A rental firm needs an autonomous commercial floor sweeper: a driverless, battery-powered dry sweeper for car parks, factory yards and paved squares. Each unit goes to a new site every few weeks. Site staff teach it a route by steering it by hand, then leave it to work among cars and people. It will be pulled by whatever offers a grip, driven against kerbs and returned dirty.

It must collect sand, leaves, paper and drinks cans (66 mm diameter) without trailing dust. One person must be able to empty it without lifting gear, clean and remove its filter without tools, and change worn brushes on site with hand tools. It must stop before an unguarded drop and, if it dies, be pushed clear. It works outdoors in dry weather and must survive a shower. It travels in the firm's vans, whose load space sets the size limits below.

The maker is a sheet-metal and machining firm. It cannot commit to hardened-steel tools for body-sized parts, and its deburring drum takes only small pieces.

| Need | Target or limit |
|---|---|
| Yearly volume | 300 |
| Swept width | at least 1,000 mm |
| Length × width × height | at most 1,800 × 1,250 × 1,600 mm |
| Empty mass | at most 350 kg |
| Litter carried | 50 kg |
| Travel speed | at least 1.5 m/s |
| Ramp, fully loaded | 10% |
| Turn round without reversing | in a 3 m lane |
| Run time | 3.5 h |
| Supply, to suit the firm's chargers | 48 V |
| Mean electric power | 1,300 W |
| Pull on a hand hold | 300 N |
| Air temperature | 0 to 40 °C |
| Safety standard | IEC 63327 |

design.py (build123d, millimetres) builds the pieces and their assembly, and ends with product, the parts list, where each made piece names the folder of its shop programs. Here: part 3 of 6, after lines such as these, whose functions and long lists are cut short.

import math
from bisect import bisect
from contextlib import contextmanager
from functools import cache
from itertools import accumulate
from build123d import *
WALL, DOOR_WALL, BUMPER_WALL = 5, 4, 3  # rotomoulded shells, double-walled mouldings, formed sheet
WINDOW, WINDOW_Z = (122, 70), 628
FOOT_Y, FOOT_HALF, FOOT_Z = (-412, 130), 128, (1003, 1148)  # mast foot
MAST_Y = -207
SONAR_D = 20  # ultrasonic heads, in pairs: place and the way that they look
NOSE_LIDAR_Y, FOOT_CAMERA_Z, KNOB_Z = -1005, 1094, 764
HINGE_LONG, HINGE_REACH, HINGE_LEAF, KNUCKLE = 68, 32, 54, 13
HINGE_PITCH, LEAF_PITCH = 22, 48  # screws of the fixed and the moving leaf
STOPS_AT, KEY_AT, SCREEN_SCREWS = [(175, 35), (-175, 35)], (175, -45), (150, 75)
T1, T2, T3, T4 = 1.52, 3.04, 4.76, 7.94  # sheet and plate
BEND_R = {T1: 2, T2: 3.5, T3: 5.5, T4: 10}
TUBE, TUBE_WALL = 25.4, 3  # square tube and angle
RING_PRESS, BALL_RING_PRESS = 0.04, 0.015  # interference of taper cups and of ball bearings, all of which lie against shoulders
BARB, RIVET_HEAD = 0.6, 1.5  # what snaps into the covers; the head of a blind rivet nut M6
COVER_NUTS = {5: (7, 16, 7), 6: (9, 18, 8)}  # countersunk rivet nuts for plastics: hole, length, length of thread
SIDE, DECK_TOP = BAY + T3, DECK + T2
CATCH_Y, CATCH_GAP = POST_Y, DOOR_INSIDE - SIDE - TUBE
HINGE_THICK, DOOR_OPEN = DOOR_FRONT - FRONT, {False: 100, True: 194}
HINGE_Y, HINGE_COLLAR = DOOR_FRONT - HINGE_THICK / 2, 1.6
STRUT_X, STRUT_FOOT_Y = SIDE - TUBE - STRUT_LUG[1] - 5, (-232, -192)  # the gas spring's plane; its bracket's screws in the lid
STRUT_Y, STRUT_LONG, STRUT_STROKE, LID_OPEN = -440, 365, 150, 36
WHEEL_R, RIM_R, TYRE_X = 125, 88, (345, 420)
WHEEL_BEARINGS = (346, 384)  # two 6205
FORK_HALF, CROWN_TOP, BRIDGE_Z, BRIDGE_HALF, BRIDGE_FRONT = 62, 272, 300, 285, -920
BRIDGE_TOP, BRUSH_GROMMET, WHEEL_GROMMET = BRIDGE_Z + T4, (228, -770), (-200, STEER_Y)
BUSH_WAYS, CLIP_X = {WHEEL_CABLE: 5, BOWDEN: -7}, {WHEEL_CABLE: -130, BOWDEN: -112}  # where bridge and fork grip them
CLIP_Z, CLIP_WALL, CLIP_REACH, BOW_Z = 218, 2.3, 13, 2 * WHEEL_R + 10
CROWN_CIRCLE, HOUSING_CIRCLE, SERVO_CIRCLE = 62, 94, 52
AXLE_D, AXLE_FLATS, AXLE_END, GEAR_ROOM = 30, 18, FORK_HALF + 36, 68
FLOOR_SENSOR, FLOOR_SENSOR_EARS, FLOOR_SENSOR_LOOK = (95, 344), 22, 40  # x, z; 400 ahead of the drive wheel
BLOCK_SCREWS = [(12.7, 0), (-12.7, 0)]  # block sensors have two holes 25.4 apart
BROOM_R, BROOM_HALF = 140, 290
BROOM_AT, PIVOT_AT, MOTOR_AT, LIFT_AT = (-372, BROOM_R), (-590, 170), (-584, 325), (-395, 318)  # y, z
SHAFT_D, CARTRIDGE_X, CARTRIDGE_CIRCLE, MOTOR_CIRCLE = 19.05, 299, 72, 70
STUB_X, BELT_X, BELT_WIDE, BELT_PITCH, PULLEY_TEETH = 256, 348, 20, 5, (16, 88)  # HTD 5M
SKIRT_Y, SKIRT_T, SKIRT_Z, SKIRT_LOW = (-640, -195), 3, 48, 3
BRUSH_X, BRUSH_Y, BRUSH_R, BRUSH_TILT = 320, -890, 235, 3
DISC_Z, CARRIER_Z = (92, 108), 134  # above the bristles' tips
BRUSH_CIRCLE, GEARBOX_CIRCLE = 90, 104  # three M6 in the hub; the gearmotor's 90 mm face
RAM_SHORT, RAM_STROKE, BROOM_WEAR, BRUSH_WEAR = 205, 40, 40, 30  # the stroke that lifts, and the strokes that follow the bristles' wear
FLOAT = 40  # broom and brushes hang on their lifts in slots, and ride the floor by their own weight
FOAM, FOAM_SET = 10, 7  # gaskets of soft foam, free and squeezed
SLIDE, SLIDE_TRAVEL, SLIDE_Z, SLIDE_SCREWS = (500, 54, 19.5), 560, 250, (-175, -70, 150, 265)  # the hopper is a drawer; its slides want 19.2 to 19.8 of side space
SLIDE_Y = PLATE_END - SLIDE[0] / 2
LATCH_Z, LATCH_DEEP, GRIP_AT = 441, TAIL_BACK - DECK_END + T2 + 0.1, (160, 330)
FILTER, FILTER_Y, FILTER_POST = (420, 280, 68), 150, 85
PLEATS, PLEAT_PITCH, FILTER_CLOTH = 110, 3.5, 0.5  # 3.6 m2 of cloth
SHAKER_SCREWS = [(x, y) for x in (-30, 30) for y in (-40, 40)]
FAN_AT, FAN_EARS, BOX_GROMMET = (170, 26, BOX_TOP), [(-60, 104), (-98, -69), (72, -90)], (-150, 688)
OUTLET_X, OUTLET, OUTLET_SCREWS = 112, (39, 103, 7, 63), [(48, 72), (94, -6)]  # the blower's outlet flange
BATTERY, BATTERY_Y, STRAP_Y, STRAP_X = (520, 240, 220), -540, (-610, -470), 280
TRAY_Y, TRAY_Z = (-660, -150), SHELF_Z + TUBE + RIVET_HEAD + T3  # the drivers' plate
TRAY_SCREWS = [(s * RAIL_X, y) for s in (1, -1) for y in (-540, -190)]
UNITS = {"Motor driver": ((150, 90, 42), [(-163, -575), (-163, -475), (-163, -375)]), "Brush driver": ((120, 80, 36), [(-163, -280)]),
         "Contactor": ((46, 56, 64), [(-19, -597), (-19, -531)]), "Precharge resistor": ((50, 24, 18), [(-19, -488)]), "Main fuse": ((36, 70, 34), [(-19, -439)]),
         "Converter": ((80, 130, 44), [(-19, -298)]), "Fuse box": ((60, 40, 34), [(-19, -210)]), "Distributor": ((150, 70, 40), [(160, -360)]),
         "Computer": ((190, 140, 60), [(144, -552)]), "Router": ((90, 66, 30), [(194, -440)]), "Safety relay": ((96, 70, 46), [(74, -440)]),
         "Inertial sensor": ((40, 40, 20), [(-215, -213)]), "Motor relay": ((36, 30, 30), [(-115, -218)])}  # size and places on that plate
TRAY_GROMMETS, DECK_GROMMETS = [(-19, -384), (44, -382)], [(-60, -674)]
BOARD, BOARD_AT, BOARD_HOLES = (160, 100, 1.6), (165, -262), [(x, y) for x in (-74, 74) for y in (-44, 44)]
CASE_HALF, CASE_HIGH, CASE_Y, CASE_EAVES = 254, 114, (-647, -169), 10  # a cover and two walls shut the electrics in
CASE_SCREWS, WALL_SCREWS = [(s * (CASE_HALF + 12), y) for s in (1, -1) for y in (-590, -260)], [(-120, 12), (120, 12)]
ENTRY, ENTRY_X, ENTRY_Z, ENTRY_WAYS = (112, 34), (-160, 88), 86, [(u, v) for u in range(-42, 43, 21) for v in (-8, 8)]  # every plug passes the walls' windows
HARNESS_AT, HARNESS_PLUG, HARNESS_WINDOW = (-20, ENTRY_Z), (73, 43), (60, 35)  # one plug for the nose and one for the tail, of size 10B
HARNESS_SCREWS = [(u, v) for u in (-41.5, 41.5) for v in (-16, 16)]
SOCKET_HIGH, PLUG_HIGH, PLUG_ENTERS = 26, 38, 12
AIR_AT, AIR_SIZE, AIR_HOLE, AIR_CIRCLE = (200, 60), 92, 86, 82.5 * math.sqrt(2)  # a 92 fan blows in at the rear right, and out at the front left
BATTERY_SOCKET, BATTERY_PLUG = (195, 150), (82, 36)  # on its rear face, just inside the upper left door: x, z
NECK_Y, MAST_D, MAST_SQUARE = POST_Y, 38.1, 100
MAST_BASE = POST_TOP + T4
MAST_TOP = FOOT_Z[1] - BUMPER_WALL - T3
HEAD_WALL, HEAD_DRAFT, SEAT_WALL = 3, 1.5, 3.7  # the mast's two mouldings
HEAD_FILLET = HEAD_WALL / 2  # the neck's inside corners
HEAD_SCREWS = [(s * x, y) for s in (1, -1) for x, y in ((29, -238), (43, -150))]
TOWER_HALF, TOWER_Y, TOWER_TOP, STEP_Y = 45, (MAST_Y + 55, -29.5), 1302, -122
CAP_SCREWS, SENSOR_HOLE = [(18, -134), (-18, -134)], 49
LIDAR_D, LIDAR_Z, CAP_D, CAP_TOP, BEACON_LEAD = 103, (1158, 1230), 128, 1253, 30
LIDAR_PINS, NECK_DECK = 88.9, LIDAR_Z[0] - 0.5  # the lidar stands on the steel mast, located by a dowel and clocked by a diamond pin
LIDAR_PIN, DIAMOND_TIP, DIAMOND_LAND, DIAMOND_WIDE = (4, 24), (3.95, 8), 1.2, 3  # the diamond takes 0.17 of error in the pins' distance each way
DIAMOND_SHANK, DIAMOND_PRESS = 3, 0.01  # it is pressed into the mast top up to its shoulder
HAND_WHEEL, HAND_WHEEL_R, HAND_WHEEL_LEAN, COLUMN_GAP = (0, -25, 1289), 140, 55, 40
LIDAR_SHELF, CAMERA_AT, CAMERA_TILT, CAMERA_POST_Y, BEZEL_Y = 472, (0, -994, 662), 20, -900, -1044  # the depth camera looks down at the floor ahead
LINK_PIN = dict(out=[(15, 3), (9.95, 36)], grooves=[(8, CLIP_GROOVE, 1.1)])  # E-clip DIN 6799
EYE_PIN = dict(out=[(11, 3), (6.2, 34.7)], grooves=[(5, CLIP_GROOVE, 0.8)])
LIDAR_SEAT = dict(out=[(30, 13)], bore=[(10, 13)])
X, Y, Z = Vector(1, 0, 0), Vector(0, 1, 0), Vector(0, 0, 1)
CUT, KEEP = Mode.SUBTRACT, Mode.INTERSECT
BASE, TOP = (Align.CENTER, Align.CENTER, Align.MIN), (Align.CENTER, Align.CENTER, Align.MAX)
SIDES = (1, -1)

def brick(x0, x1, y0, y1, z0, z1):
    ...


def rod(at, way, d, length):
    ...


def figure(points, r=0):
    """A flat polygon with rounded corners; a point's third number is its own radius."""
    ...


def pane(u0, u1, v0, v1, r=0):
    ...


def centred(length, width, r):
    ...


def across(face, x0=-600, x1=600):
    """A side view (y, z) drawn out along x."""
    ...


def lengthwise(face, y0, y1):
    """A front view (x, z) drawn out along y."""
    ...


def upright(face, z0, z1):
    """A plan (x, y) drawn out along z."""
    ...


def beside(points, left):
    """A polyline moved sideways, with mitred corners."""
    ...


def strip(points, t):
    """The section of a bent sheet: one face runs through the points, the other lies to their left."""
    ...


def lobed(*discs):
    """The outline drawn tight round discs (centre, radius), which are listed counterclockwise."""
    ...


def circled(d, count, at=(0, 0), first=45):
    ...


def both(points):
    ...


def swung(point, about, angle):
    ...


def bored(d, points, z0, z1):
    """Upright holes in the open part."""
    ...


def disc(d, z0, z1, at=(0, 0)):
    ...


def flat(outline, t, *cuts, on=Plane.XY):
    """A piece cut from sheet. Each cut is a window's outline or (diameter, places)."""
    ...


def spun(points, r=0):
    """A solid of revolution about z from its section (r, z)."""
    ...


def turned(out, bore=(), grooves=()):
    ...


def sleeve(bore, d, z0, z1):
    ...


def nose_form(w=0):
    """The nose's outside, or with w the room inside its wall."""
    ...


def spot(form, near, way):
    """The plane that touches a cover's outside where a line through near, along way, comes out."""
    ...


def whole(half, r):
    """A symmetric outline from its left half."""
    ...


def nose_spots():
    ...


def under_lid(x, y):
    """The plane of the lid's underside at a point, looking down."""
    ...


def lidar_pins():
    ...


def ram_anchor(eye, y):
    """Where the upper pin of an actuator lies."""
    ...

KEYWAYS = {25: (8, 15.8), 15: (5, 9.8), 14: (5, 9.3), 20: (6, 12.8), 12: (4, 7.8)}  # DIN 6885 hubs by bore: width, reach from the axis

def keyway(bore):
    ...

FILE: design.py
def unit_screws():
    return [(x + s * (size[0] / 2 + 7), y) for size, places in UNITS.values() for x, y in places for s in SIDES]


def board_screws():
    return [(BOARD_AT[0] + x, BOARD_AT[1] + y) for x, y in BOARD_HOLES]


def wall_screws():
    return [(x, y + s * v) for y, s in zip(CASE_Y, SIDES) for x, v in WALL_SCREWS]


def make_driver_plate():
    return flat(pane(1 - SIDE, SIDE - 1, *TRAY_Y, 10), T3, (6.6, TRAY_SCREWS), (4, unit_screws() + wall_screws() + CASE_SCREWS), (3, board_screws()), (32, TRAY_GROMMETS))


def make_electrics_cover():
    x, high = CASE_HALF, CASE_HIGH
    with BuildPart() as cover:
        add(lengthwise(strip([(-x - 18, 0), (-x, 0), (-x, high), (x, high), (x, 0), (x + 18, 0)], T1), CASE_Y[0] - CASE_EAVES, CASE_Y[1] + CASE_EAVES))
        bored(4.5, CASE_SCREWS, 0, T1)
    return cover.part


@cache
def make_cable_wall():
    x, high = CASE_HALF - 0.4, CASE_HIGH - 0.4
    with BuildPart() as wall:
        add(across(strip([(0, high), (0, 0), (18, 0)], T1), -x, x))
        add(lengthwise(whole([(x, 0, 0), (x, high)], BEND_R[T1]), 0, 18), mode=KEEP)
        with BuildSketch(Plane.XZ):
            with Locations(*((u, ENTRY_Z) for u in ENTRY_X)):
                RectangleRounded(*ENTRY, 3)
            with Locations(HARNESS_AT):
                RectangleRounded(*HARNESS_WINDOW, 3)
                with Locations(*HARNESS_SCREWS):
                    Circle(4.5 / 2)
            with Locations(AIR_AT):
                Circle(AIR_HOLE / 2)
                with PolarLocations(AIR_CIRCLE / 2, 4, 45):
                    Circle(4.5 / 2)
        extrude(amount=-T1, mode=CUT)
        bored(4.5, WALL_SCREWS, 0, T1)
    return wall.part


def make_vehicle_board():
    return flat(centred(*BOARD[:2], 0), BOARD[2], (3.2, BOARD_HOLES))


CAMERA = Plane(CAMERA_AT, x_dir=X, z_dir=Z.rotate(Axis.X, CAMERA_TILT))  # the underside of the post's roof
BEZEL_SCREWS, CAMERA_SCREWS = both([(53, 0)]), both([(25, 0)])


def make_camera_post():
    y = CAMERA_POST_Y
    roof = [tuple(CAMERA.from_local_coords((0, v)))[1:] for v in (-12, (y - CAMERA_AT[1]) / CAMERA.y_dir.Y)]
    with BuildPart() as post:
        add(across(strip([*roof, (y, BRIDGE_TOP)], T3), -62, 62))
        add(lengthwise(pane(-35, 35, 355, 660, 20), y, y + T3), mode=CUT)
        with Locations(CAMERA):
            bored(4.5, BEZEL_SCREWS + CAMERA_SCREWS, 0, T3)
    return post.part


def make_lidar_bracket():
    with BuildPart() as bracket:
        add(across(strip([(BRIDGE_FRONT, BRIDGE_Z + 22), (BRIDGE_FRONT, LIDAR_SHELF), (NOSE_LIDAR_Y - 31, LIDAR_SHELF)], T2), -48, 48))
        bored(48, [(0, NOSE_LIDAR_Y)], LIDAR_SHELF - T2, LIDAR_SHELF)
        bored(4, both([(38, NOSE_LIDAR_Y)]), LIDAR_SHELF - T2, LIDAR_SHELF)
    return bracket.part


def make_camera_bezel():
    wide, high = WINDOW
    mouth, throat = Plane.XZ.offset(-BEZEL_Y) * Pos(0, WINDOW_Z), Plane(CAMERA.from_local_coords((0, -14, -15)), x_dir=X, z_dir=-CAMERA.y_dir)
    with BuildPart() as bezel:
        add(lengthwise(centred(wide - 1.2, high - 1.2, 15.4).moved(Pos(0, WINDOW_Z)), BEZEL_Y, BEZEL_Y + 2))
        loft([mouth * Pos(0, 0, -2) * centred(wide - 1.2, high - 1.2, 15.4), throat * centred(89, 29, 8)])
        with Locations(CAMERA):
            add([upright(figure([(s * 46, 7), (s * 59, 7), (s * 59, -16), (s * 50, -34), (s * 40, -15), (s * 46, -15)]), -14, 0) for s in SIDES])  # arms beside the camera
            bored(5, BEZEL_SCREWS, -10, 0)
        loft([mouth * centred(wide - 5, high - 5, 13.5), throat * centred(84, 24, 6)], mode=CUT)
    return bezel.part


def strut_foot():
    """The gas spring's bracket under the lid: x across, z down."""
    return under_lid(STRUT_X, sum(STRUT_FOOT_Y) / 2)


def make_strut_bracket():
    with BuildPart() as bracket:
        add(lengthwise(strip([(-40, 0), (-5, 0), (-5, 35)], T2), -31, 31))
        bored(5.5, [tuple(strut_foot().to_local_coords(under_lid(STRUT_X - 28, y).origin))[:2] for y in STRUT_FOOT_Y], 0, T2)
        add(rod((-5, 0, 25), -X, 5, T2), mode=CUT)
    return bracket.part


def make_mast_flange():
    return flat(centred(124, 124, 10), T4, (8, circled(MAST_SQUARE * math.sqrt(2), 4)), lobed(((0, 0), 14), ((0, -30), 14)))


def make_mast_tube():
    return sleeve(MAST_D - 2 * TUBE_WALL, MAST_D, 0, MAST_TOP - MAST_BASE - T4)


def make_mast_top():
    dowel, diamond = lidar_pins()
    return flat(pane(-53, 53, -250, -50, 14), T3, (6.2, HEAD_SCREWS), (31, [(0, NECK_Y)]), (6.6, [(0, MAST_Y)]), (LIDAR_PIN[0], [dowel]), (DIAMOND_SHANK, [diamond]))


def make_lidar_seat():
    return turned(**LIDAR_SEAT)


COLUMN = Plane(HAND_WHEEL, x_dir=X, z_dir=Z.rotate(Axis.X, -HAND_WHEEL_LEAN))
COLUMN_SCREWS = circled(62, 3, first=90)
COLUMN_BACK = COLUMN.offset(-COLUMN_GAP - SEAT_WALL - T3)


def make_column_plate():
    return flat(Face(Wire.make_circle(36.5)), T3, (SENSOR_HOLE, [(0, 0)]), (4, COLUMN_SCREWS))


@cache
def make_column_cheek():
    """Two of them lead a hand's force from the wheel into the mast tube, past the plastic tower."""
    return flat(figure([(-134, MAST_TOP + T3), (-56, MAST_TOP + T3), *(tuple(COLUMN_BACK.from_local_coords((0, v)))[1:] for v in (20, -9))]), T3, on=Plane.YZ)


def drafted_up(face, z0, z1):
    """Adds a plan, drawn upward with draft, to the open part."""
    return extrude(Plane.XY.offset(z0) * face, z1 - z0, dir=Z, taper=HEAD_DRAFT)


def tower_step(w):
    """What lies above the step on which the cap sits, and ahead of the tower."""
    step = beside([(MAST_Y, CAP_TOP - HEAD_WALL), (STEP_Y, CAP_TOP - HEAD_WALL), (STEP_Y + 20, TOWER_TOP + 10)], -w)
    return across(figure([*step, (MAST_Y, TOWER_TOP + 10)]))


@cache
def neck_form(w=0):
    """The lidar's deck and, behind it, the tower that hides the hand wheel's column."""
    with BuildPart() as form:
        drafted_up(lobed(((0, MAST_Y), 60 - w), ((0, -76), 50 - w)), FOOT_Z[1], NECK_DECK - w)
        fillet(form.edges().group_by(Axis.Z)[-1], HEAD_FILLET if w else 2)
        tower = drafted_up(pane(w - TOWER_HALF, TOWER_HALF - w, TOWER_Y[0] + w, TOWER_Y[1] - w, 40 - w), FOOT_Z[1], TOWER_TOP - w)
        add(tower_step(w), mode=CUT)
        split(bisect_by=COLUMN.offset(-COLUMN_GAP - SEAT_WALL * bool(w)), keep=Keep.BOTTOM)
        on_deck = form.edges().filter_by_position(Axis.Z, NECK_DECK - w - 1, NECK_DECK - w + 1)
        fillet(on_deck.filter_by(lambda e: tower.distance_to(e @ 0.5) < 0.01), HEAD_FILLET)
        if w:
            fillet(form.edges().filter_by(lambda e: e.bounding_box().min.Z > NECK_DECK), HEAD_FILLET)
        else:
            fillet(form.edges().filter_by(lambda e: e.bounding_box().max.Z > CAP_TOP), 2.5)
    return form.part


def neck_holes():
    """Drilled after moulding, as (place, diameter): for the hand wheel's sensor, its screws, and the leads of lidar and beacon."""
    seat = COLUMN.offset(-COLUMN_GAP)
    return [(seat, SENSOR_HOLE), *((seat.shift_origin(seat.from_local_coords(p)), 4.5) for p in COLUMN_SCREWS),
            *((spot(neck_form(), (0, TOWER_Y[0], z), -Y), d) for z, d in ((LIDAR_Z[0] + 16, 16), (CAP_TOP - 12, 9)))]


def neck_as_moulded():
    bosses = [(p, 6, FOOT_Z[1], NECK_DECK) for p in HEAD_SCREWS] + [(p, 6, CAP_TOP - HEAD_WALL - 9, CAP_TOP - HEAD_WALL) for p in CAP_SCREWS]
    with BuildPart() as neck:
        add(neck_form())
        add(neck_form(HEAD_WALL), mode=CUT)
        for p, d, z0, z1 in bosses:
            add(Pos(*p) * spun([(0, z0), (d / 2 + 2.8, z0), (d / 2 + 3, z1 - 1), (0, z1 - 1)]))
            bored(d, [p], z0, z1)
        bored(31, [(0, MAST_Y)], FOOT_Z[1], NECK_DECK)
        bored(5.5, lidar_pins(), FOOT_Z[1], NECK_DECK)
    return neck.part


def make_mast_neck():
    with BuildPart() as neck:
        add(neck_as_moulded())
        add([rod(place.offset(2).origin, -place.z_dir, d, 8) for place, d in neck_holes()], mode=CUT)
    return neck.part


CAP_BACK = Plane((0, STEP_Y - 0.4, CAP_TOP - HEAD_WALL), z_dir=Y.rotate(Axis.X, -18))


def cap_form(w=0):
    with BuildPart() as form:
        drafted_up(lobed(((0, MAST_Y), CAP_D / 2 - w), ((0, -100), 45 - w)), LIDAR_Z[1] + 2, CAP_TOP - w)
        fillet(form.edges().group_by(Axis.Z)[-1], 4.5 - w)
    return form.part


def make_mast_cap():
    with BuildPart() as cap:
        add(cap_form())
        add(cap_form(HEAD_WALL), mode=CUT)
        split(bisect_by=CAP_BACK, keep=Keep.BOTTOM)
        for d, points in ((6.6, [(0, MAST_Y)]), (10, [(0, MAST_Y + BEACON_LEAD)]), (5.5, CAP_SCREWS)):
            bored(d, points, LIDAR_Z[1], CAP_TOP)
    return cap.part


RIM_TUBE = 19.05, 1.5


@cache
def make_hand_wheel_rim():
    with BuildPart() as hoop:
        with BuildSketch(Plane.XZ), Locations((HAND_WHEEL_R, 0)):
            Circle(RIM_TUBE[0] / 2)
            Circle(RIM_TUBE[0] / 2 - RIM_TUBE[1], mode=CUT)
        revolve(axis=Axis.Z, revolution_arc=180)
    return hoop.part


def make_hand_wheel_spokes():
    reach = HAND_WHEEL_R - RIM_TUBE[0] / 2
    with BuildPart() as spokes:
        with BuildSketch(Plane.XY.offset(-T4 / 2)):
            Circle(36)
            with PolarLocations(reach / 2, 3, 180, 270):  # its lower half is open
                Rectangle(reach + 4, 30)
            Circle(reach - 0.1, mode=KEEP)
            Rectangle(10.2, 10.2, mode=CUT)
        extrude(amount=T4)
    return spokes.part


# ================================================================ standard parts
def hexagon(flats, z0, z1):
    return upright(figure(circled(flats / math.cos(math.pi / 6), 6, first=0)), z0, z1)


def shank(d, length):
    return [(0, -length), (0.4 * d, -length), (d / 2, 0.1 * d - length)]


@cache
def make_screw(standard, d, length):
    """ISO 4762 cap, ISO 7380 button, ISO 10642 countersunk and ISO 4026 set screws."""
    cap, dome = {3: 5.5, 4: 7, 5: 8.5, 6: 10, 8: 13}[d] / 2, {3: 5.7, 4: 7.6, 5: 9.5, 6: 10.5, 8: 14}[d] / 2
    head, key = {"ISO4762": ([(d / 2, 0), (cap, 0), (cap, 0.9 * d), (0.9 * cap, d)], {3: 2.5, 8: 6}.get(d, d - 1)),
                 "ISO7380": ([(d / 2, 0), (dome, 0), (dome, 0.08 * d), (0.9 * dome, 0.22 * d), (0.68 * dome, 0.42 * d), (0.42 * dome, 0.55 * d)], {3: 2, 4: 2.5, 8: 5}.get(d, d - 2)),
                 "ISO10642": ([(d / 2, -0.62 * d), (1.12 * d, 0)], d - 2), "ISO4026": ([(d / 2, 0)], d / 2)}[standard]
    with BuildPart() as screw:
        add(spun([*shank(d, length), *head, (0, head[-1][1])]))
        add(hexagon(key, head[-1][1] - (0.55 if standard == "ISO4762" else 0.4) * d, 20), mode=CUT)
    return screw.part


@cache
def make_nut(d, thin=False):
    """ISO 7040 lock nuts, or thin nuts."""
    flats, high, top = ({6: (10, 3, 3), 8: (13, 4, 4), 20: (30, 10, 10), 22: (26, 5, 5)} if thin else {5: (8, 4.7, 6.2), 6: (10, 5.2, 7), 8: (13, 6.8, 9.2), 16: (24, 14.8, 19.6)})[d]
    with BuildPart() as nut:
        add(hexagon(flats, 0, high))
        add(spun([(0, 0), (flats / 2, 0), (0.6 * flats, 0.08 * flats), (0.6 * flats, high - 0.08 * flats), (flats / 2, high), (0, high)]), mode=KEEP)
        if top > high:
            add(spun([(0, high), (0.47 * flats, high), (0.4 * flats, top), (0, top)]))
        bored(d, [(0, 0)], 0, top)
    return nut.part


@cache
def make_weld_nut(d, flats, high):
    return flat(centred(flats, flats, 1), high, (d, [(0, 0)]))


@cache
def make_rivet_nut():
    return spun([(3, -14), (4.05, -14), (4.5, -13.6), (4.5, 0), (6.5, 0), (6.5, RIVET_HEAD), (3.6, RIVET_HEAD), (3.6, -7.5), (3, -7.5)])  # without the fold that setting gives it


@cache
def make_cover_nut(d):
    """Set, its slotted shank spreads to twice its width behind the wall; it is drawn as sold"""
    hole, long, thread = COVER_NUTS[d]
    r = hole / 2
    return spun([(d / 2, -long), (r - 0.4, -long), (r, 0.4 - long), (r, -RIVET_HEAD), (r + RIVET_HEAD, 0), (d / 2 + 0.3, 0), (d / 2 + 0.3, thread - long), (d / 2, thread - long)])


@cache
def make_washer(bore, d, t):
    return sleeve(bore, d, 0, t)


@cache
def make_insert(d):
    return sleeve(d, d + 1, -8, 0)


@cache
def make_e_clip(groove, d, t):
    with BuildPart() as clip:
        add(sleeve(groove, d, 0, t))
        add(brick(0, d, -0.42 * groove, 0.42 * groove, 0, t), mode=CUT)
    return clip.part


@cache
def make_circlip():
    with BuildPart() as clip:
        add(sleeve(41, 49.5, 0, 1.75))
        add(brick(-3.6, 3.6, -30, 0, 0, 2), mode=CUT)
    return clip.part


@cache
def make_bearing_ring(bore, d, wide):
    return turned([(d, wide)], [(bore, wide)])


@cache
def make_taper_cup():
    return spun([(25, 0), (30, 0), (31, 1), (31, 14), (28.4, 14)])


@cache
def make_taper_cone():
    return spun([(15, 1.25), (23, 1.25), (25.3, 1.6), (28.2, 13.6), (21, 15.5), (21, 17.25), (16, 17.25), (15, 16.25)])


def make_shaft_seal():
    return spun([(20, 0), (31, 0), (31, 7), (29, 7), (29, 2), (23, 2), (23, 6), (20, 6)])


@cache
def make_key(wide, high, long):
    with BuildPart() as key:
        with BuildSketch():
            SlotOverall(long, wide)
        extrude(amount=high)
    return key.part


@cache
def make_dowel(d, length):
    return spun([(0, 0), (0.4 * d, 0), (d / 2, 0.1 * d), (d / 2, length - 0.1 * d), (0.4 * d, length), (0, length)])

def make_diamond_pin():
    """Its two lands point along y, square to the line between the pins."""
    (d, length), (tip, high) = LIDAR_PIN, DIAMOND_TIP
    land = DIAMOND_LAND / 2, math.sqrt(tip ** 2 - DIAMOND_LAND ** 2) / 2
    with BuildPart() as pin:
        add(make_dowel(d, length))
        split(bisect_by=Plane.XY.offset(T3))
        add(make_dowel(DIAMOND_SHANK + DIAMOND_PRESS, length - high))
        with BuildSketch(Plane.XY.offset(length - high)):
            Circle(d)
            Circle(tip / 2, mode=CUT)
            for s in SIDES:
                add(figure([(s * DIAMOND_WIDE / 2, 0), (s * land[0], land[1]), (s * d / 2, land[1]), (s * d / 2, -land[1]), (s * land[0], -land[1])]))
        extrude(amount=high, mode=CUT)
    return pin.part


def make_magnet():
    return sleeve(0, 6, 0, 3)


@cache
def make_flanged_bush(bore, long):
    r = bore / 2
    return spun([(r, 1 - long), (r + 0.6, 1 - long), (r + 1, 1.8 - long), (r + 1, 0), (r + 4, 0), (r + 4, 1), (r, 1)])


@cache
def make_rubber_bush():
    return spun([(6, -3), (8, -3), (8, 0), (11, 0), (10, 8), (6, 8)])


@cache
def make_shoulder_screw(d, thread, tail, neck, head, high, socket):
    """ISO 7379, with a shoulder 10 long."""
    with BuildPart() as screw:
        add(spun([*shank(thread, tail), (thread / 2, -neck[1]), (neck[0] / 2, -neck[1]), (neck[0] / 2, 0), (d / 2, 0), (d / 2, 8), (0.47 * d, 8), (0.47 * d, 10),
                  (head / 2, 10), (head / 2, 10 + high), (0, 10 + high)]))
        chamfer(screw.edges().group_by(Axis.Z)[-1], 0.04 * head)
        add(hexagon(d / 2, 10 + high - socket, 20), mode=CUT)
    return screw.part


@cache
def make_star_knob(stud):
    with BuildPart() as knob:
        add(spun([*shank(6, stud), (3, 0), (6, 0), (6, 10), (16, 11), (16, 21, 3), (0, 21)]))
        bored(10, circled(36, 7), 0, 22)
    return knob.part


@cache
def make_grommet(hole, t, bore):
    r = hole / 2
    return spun([(bore / 2, -t - 2), (r - 0.5, -t - 2), (r + 1, -t), (r, -t), (r, 0), (r + 2.5, 0), (r + 2.5, 2), (bore / 2, 2)])


def make_cable_bush():
    """It is slit, and goes round its cables once their plugs have passed the hole."""
    with BuildPart() as bush:
        add(make_grommet(32, T4, 0))
        for d, x in BUSH_WAYS.items():
            bored(d, [(x, 0)], -T4 - 2, 2)
            add(brick(x, math.copysign(20, x), -0.2, 0.2, -T4 - 2, 2), mode=CUT)
    return bush.part


def make_cable_clip(d):
    axis = d / 2 + CLIP_WALL
    with BuildPart() as clip:
        add([rod((0, -7, axis), Y, 2 * axis - 0.2, 14), upright(pane(0, CLIP_REACH + 6, -6, 6, 2), 0, 1.8)])
        add(rod((0, -7, axis), Y, d, 14), mode=CUT)
        bored(5.3, [(CLIP_REACH, 0)], 0, 2)
    return clip.part


@cache
def make_cable_entry():
    """The leads pass the open window with their plugs, are laid in through the slits, and it snaps into its wall. The lips that close round them are left off"""
    long, wide = ENTRY
    with BuildPart() as plate:
        add([upright(centred(long + 8, wide + 8, 6), 0, 3), upright(centred(long - 0.2, wide - 0.2, 3), -5, 0)])
        add([across(figure([(s * (wide / 2 + BARB), -T1 - 0.1), (s * (wide / 2 - 1), -T1 - 0.1), (s * (wide / 2 - 1), -5)]), -30, 30) for s in SIDES])
        bored(10.5, ENTRY_WAYS, -5, 3)
        add([brick(u - 0.3, u + 0.3, v, math.copysign(wide, v), -5, 3) for u, v in ENTRY_WAYS], mode=CUT)
    return plate.part


@cache
def make_standoff(d, flats, high, stud, deep):
    with BuildPart() as post:
        add(hexagon(flats, 0, high))
        disc(d, -stud, 0)
        bored(d, [(0, 0)], high - deep, high)
    return post.part


# ================================================================ bought units
def knuckle(z0, z1, bore=0):
    return sleeve(bore, KNUCKLE, z0, z1)


@cache
def make_hinge_fixed():
    """Butt hinge, shut: its pin along z, both leaves toward -x, the fixed one at -y."""
    half, third = HINGE_LONG / 2, HINGE_LONG / 2 - 10
    with BuildPart() as leaf:
        add(brick(-HINGE_LEAF, 0, -HINGE_THICK / 2, -0.1, -half, half))
        bored(KNUCKLE + 0.6, [(0, 0)], -third, third)
        add([knuckle(-half, -third), knuckle(third, half), rod((0, 0, -half), Z, 5, HINGE_LONG)])
        add([rod((-HINGE_REACH, HINGE_COLLAR, s * HINGE_PITCH / 2), -Y, 8, 3) for s in SIDES])  # plunged collars lengthen the threads
        add([rod((-HINGE_REACH, HINGE_COLLAR, s * pitch / 2), -Y, d, 7) for d, pitch in ((5, HINGE_PITCH), (11.6, LEAF_PITCH)) for s in SIDES], mode=CUT)
    return leaf.part


@cache
def make_hinge_moving():
    half, third = HINGE_LONG / 2, HINGE_LONG / 2 - 10.1
    with BuildPart() as leaf:
        add(brick(-HINGE_LEAF, -4, 0.1, HINGE_THICK / 2, -half, half))
        add([rod((0, 0, s * third), Z * s, KNUCKLE + 0.6, 11) for s in SIDES], mode=CUT)
        add(knuckle(-third, third, 5.1))
        for s in SIDES:
            add(rod((-HINGE_REACH, 0, s * HINGE_PITCH / 2), Y, 9.5, 5), mode=CUT)
            add(spun([(0, 0), (5.6, 0), (2.65, -2.95), (2.65, -5), (0, -5)]).moved(Plane((-HINGE_REACH, 0.1, s * LEAF_PITCH / 2), z_dir=-Y).location), mode=CUT)
    return leaf.part


@cache
def make_door_magnet():
    reach = CATCH_GAP - 3  # its stud lets it be set 3 each way
    return spun([*shank(6, 15), (3, 7.5), (7, 7.5), (7, reach - 12), (10, reach - 12), (10, reach), (0, reach)])


@cache
def make_door_strike():
    return spun([*shank(5, 16), (2.5, 0), (14, 0), (14, 3), (0, 3)])


@cache
def make_lid_buffer():
    return spun([(0, -9), (2.5, -9), (4.3, -5.5), (3.5, -5.5), (3.5, 0), (9, 0), (8, 3), (0, 3)])


def make_lid_knob():
    return spun([*shank(5, 16), (2.5, 0), (6, 0), (6, 1), (15, 3), (19, 7), (19, 12, 3), (0, 13)])


@cache
def make_door_knob():
    return spun([*shank(5, 15), (2.5, 0), (5.5, 0), (5.5, 6), (10, 9), (10, 13, 2), (0, 14)])


def strut_eye(z):
    add(rod((0, -4.85, z), Y, 13, 9.7))
    add(rod((0, -5, z), Y, 6.1, 10), mode=CUT)


def make_strut_tube():
    with BuildPart() as tube:
        disc(8, STRUT_LONG - 42, STRUT_LONG - 4)
        disc(15, STRUT_STROKE + 18, STRUT_LONG - 40)
        strut_eye(STRUT_LONG)
        bored(6.1, [(0, 0)], 0, STRUT_LONG - 42)
    return tube.part


def make_strut_rod():
    with BuildPart() as piston:
        disc(6, 4, STRUT_STROKE + 40)
        strut_eye(0)
    return piston.part


def tyre(z0, z1):
    middle = (z0 + z1) / 2
    tread = [p for z in (middle - 14, middle + 10) for p in ((WHEEL_R, z), (WHEEL_R - 3, z), (WHEEL_R - 3, z + 4), (WHEEL_R, z + 4))]
    return spun([(RIM_R, z0 + 3), (RIM_R + 10, z0), (WHEEL_R, z0, 14), *tread, (WHEEL_R, z1, 14), (RIM_R + 10, z1), (RIM_R, z1 - 3)])


@cache
def make_rear_tyre():
    return tyre(*TYRE_X)


@cache
def make_rear_rim():
    (a, b), (x0, x1) = WHEEL_BEARINGS, TYRE_X
    seat = (52 - BALL_RING_PRESS) / 2
    hub = [(34, b + 20, 2), (seat, b + 20), (seat, b), (23, b), (23, a + 15), (seat, a + 15), (seat, a), (34, a)]
    return spun([*hub, (34, b - 6, 5), (RIM_R - 6, b - 6, 5), (RIM_R - 6, x0 + 3), (RIM_R, x0 + 3), (RIM_R, x1 - 1, 2), (RIM_R - 8, x1 - 1, 3), (RIM_R - 12, x1 - 14, 4),
                 (62, x1 - 10, 6), (48, b + 4, 6), (34, b + 4, 3)])


def make_drive_tyre():
    return tyre(-38, 38)


def make_drive_hub():
    return spun([(15.05, -42), (RIM_R - 10, -42), (RIM_R, -35), (RIM_R, 35), (RIM_R - 10, 42), (40, 54), (15.05, 54), (15.05, 42), (70, 32), (70, -32), (15.05, -32)])


def make_drive_stator():
    """Axle, stator and planetary gear of the wheel motor, with its brake and encoder housing beside the hub."""
    with BuildPart() as stator:
        disc(AXLE_D, -FORK_HALF, FORK_HALF)
        disc(136, -30, 30)
        disc(104, 2 - FORK_HALF, -43)
        add(rod((0, 0, -FORK_HALF - 7.5), Z, AXLE_D, 2 * FORK_HALF + 15) & brick(-AXLE_FLATS / 2, AXLE_FLATS / 2, -20, 20, -80, 80))
        disc(16, -AXLE_END, AXLE_END)
    return stator.part


def keyed_shaft(d, z0, z1, key_z):
    """A motor's shaft with its key, which points to +x."""
    width, reach = KEYWAYS[d]
    disc(d, z0, z1)
    add(brick(0, reach - 0.3, -width / 2, width / 2, *key_z))


def make_servo():
    with BuildPart() as servo:
        disc(35, -4, 0)
        disc(62, 0, 72)
        add(upright(centred(60, 60, 7), 72, 168))
        disc(56, 168, 192)
        add(hexagon(10, 192, 202))  # second shaft end: a crank steers the dead machine; drawn as one with the case
        add(brick(-10, 10, 28, 42, 142, 162))
        bored(14.1, [(0, 0)], -4, 30)
        bored(20.2, [(0, 0)], 9.9, 20.1)
        bored(5, circled(SERVO_CIRCLE, 4), 0, 10)
    return servo.part


def make_servo_shaft():
    with BuildPart() as shaft:
        keyed_shaft(14, -50, 28, (-48, -20))
        disc(20, 10, 20)
    return shaft.part


def make_steering_encoder():
    with BuildPart() as encoder:
        add(upright(lobed(((24, 0), 7), ((0, 0), 18), ((-24, 0), 7), ((0, 0), 18)), 0, 3))
        disc(34, 3, 18)
        bored(24.1, [(0, 0)], 0, 2)  # centres it on the kingpin's bush
        bored(4.5, both([(24, 0)]), 0, 3)
    return encoder.part


def make_broom_roller():
    rows, tufts = 6, 21
    with BuildPart() as roller:
        disc(100, -BROOM_HALF, BROOM_HALF)
        steps = [(BROOM_HALF - 12) * (2 * k / (tufts - 1) - 1) for k in range(tufts)]
        add([Solid.make_cone(5, 11, BROOM_R - 45.5, Plane(way * 45 + Z * z, z_dir=way)) for row in range(rows) for z in steps
             for way in [X.rotate(Axis.Z, 360 * row / rows - abs(z) / 6)]])  # chevron rows of tufts, whose ends lead
        for s in SIDES:
            add([rod((0, 0, s * BROOM_HALF), -Z * s, 30.2, 38), brick(-30, 30, -4.1, 4.1, s * BROOM_HALF, s * (BROOM_HALF - 20))], mode=CUT)
    return roller.part


def make_broom_motor():
    with BuildPart() as motor:
        add(spun([(0, -190), (38, -190), (45, -182), (45, -160), (43, -160), (43, -20), (45, -20), (45, 0), (20, 0), (20, 4), (0, 4)]))
        bored(12.1, [(0, 0)], -50, 4)
        bored(30.2, [(0, 0)], -40.1, -19.9)
        bored(6, circled(MOTOR_CIRCLE, 4), -12, 0)
    return motor.part


def make_broom_motor_shaft():
    with BuildPart() as shaft:
        keyed_shaft(12, -48, 44, (14, 42))
        disc(30, -40, -20)
    return shaft.part


def pulley_r(teeth):
    return teeth * BELT_PITCH / (2 * math.pi) - 0.57


def pulley_teeth(teeth):
    disc(2 * pulley_r(teeth), -11, 11)
    bored(3.1, circled(2 * pulley_r(teeth) - 1.2, teeth), -11, 11)


def make_motor_pulley():
    with BuildPart() as pulley:
        pulley_teeth(PULLEY_TEETH[0])
        disc(31, 11, 12)
        disc(31, -21, -11)
        bored(12, [(0, 0)], -30, 30)
        keyway(12)
        add(rod((0, 0, -16), Y, 5, 20), mode=CUT)
    return pulley.part


def make_broom_pulley():
    with BuildPart() as pulley:
        pulley_teeth(PULLEY_TEETH[1])
        add([sleeve(44, 122, 3, 11), sleeve(44, 122, -11, -3)], mode=CUT)
        disc(28, CARTRIDGE_X + 30 - BELT_X, 0)
        bored(46, [(0, 0)], 7, 11)
        bored(20, [(0, 0)], -30, 30)
        bored(26, circled(84, 6), -4, 4)
        keyway(20)
    return pulley.part


def make_belt():
    loop = lambda more: lobed((MOTOR_AT, pulley_r(PULLEY_TEETH[0]) + more), (BROOM_AT, pulley_r(PULLEY_TEETH[1]) + more))
    return flat(loop(1.8), BELT_WIDE, loop(0.03), on=Plane.YZ)  # its teeth are left off


@cache
def make_actuator():
    """The rear pin lies along y at the origin, the rod runs out along z, the motor lies at -x."""
    with BuildPart() as ram:
        add(upright(lobed(((0, 0), 22), ((-38, 0), 22)), 14, 44))
        fillet(ram.edges().filter_by(Axis.Z, reverse=True), 2.5)
        add([brick(-10, 10, -10, 10, 0, 16), rod((0, -10, 0), Y, 20, 20)])
        disc(33, 44, RAM_SHORT - 18)
        disc(36, RAM_SHORT - 31, RAM_SHORT - 18)
        disc(34, 44, 102, (-38, 0))
        disc(10, 3, 14, (-34, 0))
        bored(20.2, [(0, 0)], 42, RAM_SHORT)
        add(rod((0, -10, 0), Y, 6.4, 20), mode=CUT)
    return ram.part


@cache
def make_actuator_rod():
    with BuildPart() as piston:
        disc(20, 44, RAM_SHORT + 10)
        chamfer(piston.edges().group_by(Axis.Z)[-1], 2)
        add(rod((0, -11, RAM_SHORT), Y, 6.4, 22), mode=CUT)
    return piston.part


@cache
def make_brush_motor():
    with BuildPart() as motor:
        add(upright(centred(90, 90, 9), 0, 68))
        add([rod((-40, 0, 36), -X, 62, 118), rod((-158, 0, 36), -X, 50, 8)])
        disc(36, -3, 0)
        bored(20.1, [(0, 0)], -3, 40)
        bored(40.2, [(0, 0)], 14.9, 30.1)
        bored(6, circled(GEARBOX_CIRCLE, 4), 0, 14)
    return motor.part


SHAFT_END = DISC_Z[1] - 7 - CARRIER_Z - T3


@cache
def make_brush_motor_shaft():
    with BuildPart() as shaft:
        keyed_shaft(15, SHAFT_END, 0, (SHAFT_END + 3, SHAFT_END + 28))
        disc(20, SHAFT_END + 31, 38)
        disc(40, 15, 30)
        bored(6, [(0, 0)], SHAFT_END, SHAFT_END + 16)
    return shaft.part


@cache
def make_side_brush():
    z0, z1 = DISC_Z
    with BuildPart() as brush:
        add(spun([(20.1, z0), (98, z0), (108, z0 - 6), (126, z0 + 6), (116, z1), (20.1, z1)]))
        for root, tip, count, first in ((114, BRUSH_R - 2, 60, 0), (104, BRUSH_R - 34, 30, 3)):
            way = Vector(tip - root, 0, -z0)
            with PolarLocations(0, count, first):
                add(Solid.make_cone(2.8, 4.9, way.length, Plane((root, 0, z0 + 4), z_dir=way)))
        bored(6.6, circled(BRUSH_CIRCLE, 3), z0, z1)
    return brush.part


def make_panel_filter():
    long, wide, high = FILTER
    with BuildPart() as panel:
        with BuildSketch():
            RectangleRounded(long, wide, 6)
            with GridLocations(PLEAT_PITCH, 0, PLEATS, 1):
                Rectangle(PLEAT_PITCH - 2 * FILTER_CLOTH, wide - 36, mode=CUT)  # the pleats' gaps
        extrude(amount=high)
    return panel.part


def make_shaker():
    with BuildPart() as motor:
        add(upright(centred(80, 96, 6), 0, 5.5))
        add([brick(-35, 35, -18, 18, 4, 20), rod((-60, 0, 38), X, 60, 110)])
        add([rod((10, 0, 38), X, 8.1, 40), rod((19.9, 0, 38), X, 20.2, 10.2)], mode=CUT)
        bored(5.5, SHAKER_SCREWS, 0, 5.5)
    return motor.part


def make_shaker_weight():
    with BuildPart() as weight:
        add([rod((12, 0, 38), X, 8, 56), rod((20, 0, 38), X, 20, 10), rod((54, 0, 32), X, 36, 12)])  # 270 N at full speed: 5 g on filter and frame
    return weight.part


def make_blower():
    """Scroll with its inlet on z = 0 and its outlet toward +x; the motor sits on its back."""
    with BuildPart() as scroll:
        add([upright(lobed(((0, 6), 100), ((-4, -6), 92)), 0, 66), brick(0, OUTLET_X, 36, 106, 0, 66), brick(OUTLET_X - 6, OUTLET_X, 32, 110, -12, 78)])
        add([upright(lobed(((0, 0), 30), (ear, 10)), 0, 4) for ear in FAN_EARS])
        disc(96, 66, 98)
        add([upright(lobed(((0, 6), 97), ((-4, -6), 89)), 7, 63), brick(0, OUTLET_X, *OUTLET)], mode=CUT)
        add([rod((OUTLET_X, *p), -X, 5, 6) for p in OUTLET_SCREWS], mode=CUT)
        bored(100, [(0, 0)], 0, 8)
        add([brick(x - 1, x + 1, -52, 52, 0, 2) for x in range(-40, 50, 10)])  # finger guard
        bored(12.1, [(0, 0)], 60, 94)
        bored(40.2, [(0, 0)], 71.9, 88.1)
        bored(6.6, FAN_EARS, 0, 4)
    return scroll.part


def make_impeller():
    with BuildPart() as wheel:
        add([sleeve(104, 156, 10, 12), sleeve(0, 156, 57, 60)])
        with BuildSketch(Plane.XY.offset(12)), PolarLocations(64, 12):
            Rectangle(30, 2, rotation=45)
        extrude(amount=45)
        disc(12, 60, 92)
        disc(40, 72, 88)
    return wheel.part


def keyed(long, wide):
    """The outline of a plug's nose, which goes in one way only."""
    u, v = long / 2, wide / 2
    return figure([(-u, -v), (u, -v), (u, v - 6), (u - 6, v), (-u, v)], 2)


def socket_body(long, wide):
    """A multipole socket, with notches for its plug's latches; the contacts are left off"""
    with BuildPart() as body:
        add(upright(centred(long, wide, 5), 0, SOCKET_HIGH))
        add(upright(keyed(long - 8, wide - 8), SOCKET_HIGH - PLUG_ENTERS - 0.5, SOCKET_HIGH), mode=CUT)
        add([brick(s * long / 2, s * (long / 2 - 1), -8, 8, 8, 13) for s in SIDES], mode=CUT)
    return body.part


@cache
def make_plug(long, wide):
    x, root = long / 2, SOCKET_HIGH + 14
    with BuildPart() as hood:
        add(upright(keyed(long - 8.3, wide - 8.3), SOCKET_HIGH - PLUG_ENTERS, SOCKET_HIGH))
        chamfer(hood.edges().group_by(Axis.Z)[0], 1)
        add(upright(centred(long, wide, 5), SOCKET_HIGH, SOCKET_HIGH + PLUG_HIGH))
        latch = [(x, root), (x + 0.3, root), (x + 0.3, 12.9), (x - BARB, 12.9), (x + 0.5, 9), (x + 1.8, 9), (x + 1.8, root + 5), (x, root + 7)]
        add([lengthwise(figure([(s * u, z) for u, z in latch]), -7, 7) for s in SIDES])
    return hood.part


@cache
def make_harness_socket():
    with BuildPart() as socket:
        add([socket_body(*HARNESS_PLUG), upright(centred(93, HARNESS_PLUG[1], 3), 0, 7), upright(centred(HARNESS_WINDOW[0] - 1, HARNESS_WINDOW[1] - 1, 3), -8, 0)])
        bored(4, HARNESS_SCREWS, 0, 7)
    return socket.part


def air_filter(deep):
    """A louvred hood over a round duct; the filter mat behind its louvres is left off"""
    with BuildPart() as hood:
        add(upright(centred(AIR_SIZE, AIR_SIZE, 4), 0, deep))
        bored(AIR_HOLE, [(0, 0)], 0, deep - 2)
        with BuildSketch(Plane.XY.offset(deep)):
            with GridLocations(0, 8, 1, 10):
                Rectangle(AIR_HOLE, 5.5)
            Circle(AIR_HOLE / 2 - 1, mode=KEEP)
        extrude(amount=-2, mode=CUT)
        bored(4, circled(AIR_CIRCLE, 4), 0, 9)
    return hood.part


def make_outlet_filter():
    return air_filter(12)


def make_case_fan():
    """Its rotor is drawn as one with it"""
    with BuildPart() as fan:
        add(air_filter(34))
        disc(36, 0, 24)
        add([brick(-45, 45, -1.5, 1.5, 0, 2), brick(-1.5, 1.5, -45, 45, 0, 2), *(sleeve(d, d + 3, 0, 2) for d in (47, 60, 73))])  # finger guard
        with PolarLocations(28, 7), Locations((0, 0, 13)):
            Box(25, 20, 1.5, rotation=(50, 0, 0))
    return fan.part


BATTERY_FACE = Plane((BATTERY_SOCKET[0], BATTERY[1] / 2, BATTERY_SOCKET[1]), x_dir=-X, z_dir=Y)


def make_battery():
    long, wide, high = BATTERY
    with BuildPart() as pack:
        Box(long, wide, high, align=BASE)
        fillet(pack.edges(), 4)
        add(socket_body(*BATTERY_PLUG).moved(BATTERY_FACE.location))
        add([brick(s * long / 2, s * (long / 2 - 18), -45, 45, high - 65, high - 35) for s in SIDES], mode=CUT)  # hand holds
    return pack.part


@cache
def make_unit(name):
    """A sealed electric unit on a base with two ears; its keyed socket stands on top."""
    long, wide, high = UNITS[name][0]
    with BuildPart() as unit:
        add([upright(centred(long, wide, 4), 0, high - 10), upright(centred(long + 26, min(wide, 40), 4), 0, 3)])
        if long >= 80:
            with Locations((0, 0, high - 10)), GridLocations(10, 0, int(long / 10) - 1, 1):
                Box(5, wide, 10, mode=CUT)  # fins
        add(upright(centred(long * 0.7, 22, 3), high - 16, high))
        bored(4.5, both([(long / 2 + 7, 0)]), 0, 3)
    return unit.part


def make_mast_lidar():
    r, high = LIDAR_D / 2, LIDAR_Z[1] - LIDAR_Z[0]
    with BuildPart() as lidar:
        add(spun([(0, 9), (3, 9), (3, 0), (r, 0), (r, 10), (r - 1, 10), (r - 1, high - 10), (r, high - 10), (r, high, 3), (0, high)]))
        bored(4.05, both([(LIDAR_PINS / 2, 0)]), 0, 7)
    return lidar.part


@cache
def make_floor_sensor():
    """It stands on z = 0 with y up; its slanted window looks down and ahead."""
    window = swung((-12, 32), (-12, 6), -FLOOR_SENSOR_LOOK)
    with BuildPart() as sensor:
        add([across(figure([(-12, 0), (-12, 6), window, (14, window[1], 3), (14, 0)]), -15, 15), upright(centred(2 * FLOOR_SENSOR_EARS + 12, 14, 4), 0, 3)])
        bored(4.5, both([(FLOOR_SENSOR_EARS, 0)]), 0, 3)
    return sensor.part


@cache
def make_block_sensor(long, wide, high):
    """It stands on z = 0 and looks along y."""
    with BuildPart() as sensor:
        add(upright(centred(long, wide, 2), 0, high))
        add(lengthwise(pane(-8, 8, high - 10, high - 2, 3), wide / 2 - 0.3, wide / 2), mode=CUT)
        bored(3, BLOCK_SCREWS, 0, 8)
    return sensor.part


def make_hatch_switch():
    return spun([*shank(8, 35), (4, 0), (6, 0), (6, FOAM_SET - 1.5), (0, FOAM_SET - 1.5)])


def lidar_sill():
    """The inside of the groove's lower wall, round the nose lidar."""
    return Plane(spot(nose_form(WALL), (0, NOSE_LIDAR_Y, LIDAR_SHELF), Z).origin, x_dir=X, z_dir=spot(nose_form(WALL), (0, NOSE_LIDAR_Y - 10, LIDAR_SHELF), -Z).z_dir)


def make_lidar_collar():
    """It keeps rain out of the gap round the lidar."""
    rivets = [tuple(lidar_sill().to_local_coords(p.offset(-WALL - SKIRT_T / 2).origin))[:2] for p in nose_spots()["rivets"]]
    return flat(centred(68, 62, 6), SKIRT_T, (48, [(0, 0)]), (4.2, rivets))


@cache
def make_push_rivet():
    grip = WALL + SKIRT_T + 0.2
    return spun([(0, -grip - 3), (1.4, -grip - 3), (2 + BARB, -grip), (2, -grip), (2, 0), (4.5, 0), (3.5, 1.6), (0, 2.2)])


def make_beacon():
    return spun([(0, 16), (3, 16), (3, 0), (50, 0), (48, 48, 18), (0, 52)])


def make_nose_lidar():
    with BuildPart() as lidar:
        add([upright(centred(58, 58, 8), -44, 0), upright(centred(90, 18, 5), -4, 0)])
        add(spun([(0, 0), (22, 0), (22, 24), (17, 28), (23, 66, 2), (0, 66)]))
        bored(4.5, both([(38, 0)]), -4, 0)
    return lidar.part


def make_depth_camera():
    with BuildPart() as camera:
        add(lengthwise(pane(-45, 45, -28, 0, 8), -13, 12))
        add([rod((x, -13, -15), Y, 12, 1.5) for x in (-28, 0, 28)], mode=CUT)
        bored(4, both([(CAMERA_SCREWS[0][0], 0)]), -9, 0)
    return camera.part


@cache
def make_camera_cup(d, slant, grip):
    """A camera at the bottom of a cup, whose flange slants with the cover; two barbs snap out behind the wall."""
    r, deep, way = d / 2, d / 2 * math.tan(math.radians(slant)) + 16, Z.rotate(Axis.Y, slant)
    with BuildPart() as cup:
        add(sleeve(d - 2, d + 3, -deep, deep))
        split(bisect_by=Plane(way * 0.2, z_dir=way))
        add(spun([(0, -deep - 14), (r - 1, -deep - 14), (r, -deep - 10), (r, deep), (r - 2, deep), (r - 2, -deep), (9, -deep), (9, 6 - deep, 3), (0, 8 - deep)]))
        split(bisect_by=Plane(way * 1.4, z_dir=way), keep=Keep.BOTTOM)
        add(spun([(r - 1, -grip - 8), (r + BARB, -grip), (r - 1, -grip)]) & brick(-2, 2, -d, d, -d, 0))
    return cup.part


@cache
def make_sonar():
    r, grip = SONAR_D / 2, WALL + 0.4
    return spun([(0, -20), (r - 1, -20), (r, -17), (r, -grip - 4), (r + BARB, -grip), (r, -grip), (r, 0.3), (r + 2.5, 0.3), (r + 1, 3.5), (r - 2, 3.5), (r - 2.5, 2.5), (0, 2.5)])


def panel_part(head, tail=42):
    """A control with an M22 barrel."""
    return spun([(0, -tail), (9, -tail), (9, -16), (11, -16), (11, 0), *head])


@cache
def make_stop_button():
    return panel_part([(15, 0), (15, 11), (9, 11), (9, 20), (20, 20), (20, 32, 6), (0, 36)])


def twist_switch(r):
    with BuildPart() as switch:
        add(panel_part([(r, 0), (r, 10, 2), (0, 10)]))
        add(lengthwise(pane(3 - r, r - 3, 6, 30, 4), -r / 7, r / 7))
    return switch.part


def make_key_switch():
    return twist_switch(15)


def make_isolator():
    return twist_switch(28)


def make_charge_socket():
    """Its sprung cap is drawn shut and as one with it"""
    return panel_part([(20, 0), (20, 4), (16, 4), (16, 14), (19, 14), (19, 21, 3), (0, 22)])


def make_shaker_socket():
    return panel_part([(15, 0), (15, 3), (11, 3), (11, 13), (0, 13)])


def make_shaker_plug():
    """Its coupling ring is drawn as one with it"""
    return spun([(11, 4), (14, 4), (14, 20), (9, 24), (7, 46), (0, 46), (0, 13), (11, 13)])


def make_drive_lever():
    return panel_part([(17, 0), (17, 5), (7, 20), (4, 20), (4, 34), (11, 38), (11, 56, 6), (0, 56)])


def make_brake_knob():
    return panel_part([(14, 0), (14, 8), (5, 8), (5, 22), (18, 22), (18, 32, 4), (0, 32)])


def make_screen():
    with BuildPart() as screen:
        add(upright(centred(200, 126, 10), 0, 18))
        add(upright(centred(170, 100, 2), 17, 18), mode=CUT)
        disc(18, -16, 0)
        bored(4, [(u * SCREEN_SCREWS[0] / 2, v * SCREEN_SCREWS[1] / 2) for u in SIDES for v in SIDES], 0, 9)
    return screen.part


def slide_rail(bars, grooves, tapped=None):
    """One rail of a slide, along x, with z from the side plate to the hopper: bars and grooves as (height, from z, to z). Balls and stops are left off"""
    half = SLIDE[0] / 2
    with BuildPart() as rail:
        add([brick(-half, half, -high / 2, high / 2, *z) for high, *z in bars])
        add([brick(-half, half, -high / 2, high / 2, *z) for high, *z in grooves], mode=CUT)
        if tapped:
            bored(5, slide_screws(), *tapped)
    return rail.part


def slide_screws():
    return [(y - SLIDE_Y, 0) for y in SLIDE_SCREWS]


@cache
def make_slide_outer():
    return slide_rail([(SLIDE[1], 0, 16)], [(48, 5, 14), (43, 14, 16)], (0, 5))


@cache
def make_slide_middle():
    return slide_rail([(47.8, 5.1, 13.9)], [(12, 5, 7), (36, 8, 12), (31, 12, 14)])


@cache
def make_slide_inner():
    return slide_rail([(35.8, 8.1, 11.9), (30, 11.9, SLIDE[2])], [(22, 8, 14)], (14, SLIDE[2]))


def make_latch_body():
    return spun([(5.05, -12), (11, -12), (11, 0), (15, 0), (14, 4), (5.05, 4)])


def make_latch_knob():
    with BuildPart() as knob:
        disc(10, -LATCH_DEEP, 5)
        disc(22, 4.1, 9)
        add([lengthwise(pane(-20, 20, 8, 28, 6), -3, 3), brick(-3.5, 3.5, -3.5, 3.5, -LATCH_DEEP - 3.8, 0)])
        bored(4, [(0, 0)], -20, -4)
    return knob.part


def make_latch_tongue():
    with BuildPart() as tongue:
        add(flat(pane(-9, 9, -30, 9, 5), 4, centred(7.1, 7.1, 0), on=Plane.XY.offset(-LATCH_DEEP - 4)))
        add([lengthwise(figure([(s * 2, -LATCH_DEEP), (s * 9, -LATCH_DEEP), (s * 9, -LATCH_DEEP - 2)]), -30, -14) for s in SIDES], mode=CUT)  # ramps draw the hopper onto its seals
    return tongue.part


def make_wheel_sensor():
    with BuildPart() as sensor:
        add(spun([(0, -40), (24, -40), (24, 0), (37, 0), (37, 4), (18, 4), (16, 24), (0, 24)]))
        bored(16.1, [(0, 0)], -20, 24)
        bored(30.2, [(0, 0)], -14.1, -5.9)
        bored(4.5, COLUMN_SCREWS, 0, 4)
    return sensor.part


def make_wheel_sensor_shaft():
    seat = COLUMN_GAP - T4 / 2
    with BuildPart() as shaft:
        disc(16, -18, seat)
        disc(30, -14, -6)
        add(brick(-5, 5, -5, 5, seat, seat + 7.7))
        disc(8, seat, seat + 23)
    return shaft.part


# ================================================================ layout, in the order of assembly
if __name__ == "__main__":
    places, bodies, joins, joints, loops, drives, stack = {}, {"frame": []}, [], [], [], [], [[]]

    def at(origin, z=Z, x=None):
        return Plane(origin, x_dir=x, z_dir=z).location

    def up(place):
        return Plane(place).z_dir

    def numbers(vector):
        return [round(c, 5) for c in Vector(vector)]

    def fit(name, *where, on="frame"):
        """Places copies of a piece on a body and gives their names."""
        first = len(places.setdefault(name, []))
        places[name] += where
        copies = [f"{name}-{first + k}" for k in range(1, len(where) + 1)]
        bodies.setdefault(on, []).extend(copies)
        return copies

    def put(copies, *moves, **more):
        """A step of the order; the moves lead from the copies' place outward."""
        way = {"from": numbers(moves[0].normalized()), "travel": round(moves[0].length)} if len(moves) == 1 else {"path": [*map(numbers, moves)]} if moves else {}
        stack[-1].append({"put": copies, **way, **more})
        return copies

    def each(name, where, travel, *onward, on="frame"):
        """Fits copies that come in along their own axes."""
        return [put(fit(name, place, on=on), up(place) * travel, *onward)[0] for place in where]

    def screws(name, where, *onward, on="frame"):
        # Screws without a lock nut go in with thread locker, which is not listed among the joins
        return each(name, where, int(name.split("x")[-1]) + 4, *onward, on=on)

    def join(kind, copies, hosts):
        joins.extend([a, b, kind] for a, b in zip(copies, hosts * len(copies)))
        return copies

    @contextmanager
    def group(name, *moves):
        stack.append([])
        yield
        steps = stack.pop()
        stack[-1].append({"group": name, "steps": steps})
        put(["@" + name], *moves)

    def joint(name, on, where, axis, kind="hinge", **more):
        joints.append({"name": name, "type": kind, "on": on, "moves": name, "at": numbers(where), "axis": numbers(axis), **more})

    def drive(name, by, rated, peak, speed, **more):
        drives.append({"joint": name, "by": by, "rated": rated, "peak": peak, "speed": speed, **more})

    def pattern(place, points, z=0, flip=False):
        return [place * Pos(x, y, z) * Rot(180 * flip, 0, 0) for x, y in points]

    def inside(planes, depth):
        return [p.location * Pos(0, 0, -depth) * Rot(180, 0, 0) for p in planes]

    def weld_nuts(host, where, d=6):
        join("weld", each(f"Weld nut M{d}", where, 8), host)

    def rivet_nuts(host, where):
        join("crimp", each("Rivet nut", where, 18), host)

    def inserts(d, host, where, on="frame"):
        join("press", each(f"Insert M{d}", where, 15, on=on), host)  # knurled and melted in

    def cover_nuts(d, host, planes, on="frame"):
        join("crimp", each(f"Cover nut M{d}", [p.location for p in planes], 24, on=on), host)

    def catch(host, place):
        """A magnet on a stud, set to its strike and locked."""
        rivet_nuts(host, [place])
        each("Thin nut M6", [place * Pos(0, 0, RIVET_HEAD)], 10)
        return each("Door magnet", [place], 25)

    def ball_bearing(size, place, way, inner, outer):
        return put(fit(f"{size} inner ring", place, on=inner) + fit(f"{size} outer ring", place, on=outer), way)

    def actuator(name, x, eye, y, wear, body, *moves):
        """A lift actuator between the frame and the slot of a body; gives the places of its pins and their bodies."""
        top, low = Vector(x, *ram_anchor(eye, y)), Vector(x, *eye)
        place = at(top, low - top, X.cross(low - top))
        unit = put(fit("Actuator", place, on=f"{name} actuator") + fit("Actuator rod", place * Pos(0, 0, RAM_STROKE), on=f"{name} lift"), *moves)
        joint(f"{name} actuator", "frame", top, X)
        joint(f"{name} lift", f"{name} actuator", low, -up(place), "slide", range=[-wear, RAM_STROKE], after={f"{name} float.slide": 0})
        joint(f"{name} float", body, low, -Z, "turn-slide", about=numbers(X), range={"slide": [0, FLOAT], "turn": [-30, 30]}, holds_by="load")
        loops.append({"between": [f"{name} lift", f"{name} float"], "at": numbers(low), "axis": numbers(X)})
        drive(f"{name} lift", unit, 1500, 1500, 6, brake=True)
        return (top, "frame"), (low, f"{name} float")

    def pinned(kind, head, way, clip_from, on):
        """A headed pin, pushed along way, and its E-clip."""
        place = at(Vector(head) - way * 3, way, -clip_from)
        each(f"{kind} pin", [place], -34, on=on)
        put(fit(f"{kind} clip", place * Pos(0, 0, {"Link": LINK_PIN, "Eye": EYE_PIN}[kind]["grooves"][0][1] + 0.05), on=on), clip_from * 25)

    HERE = Location()

    # ---- welded chassis
    deck = put(fit("Deck", HERE))
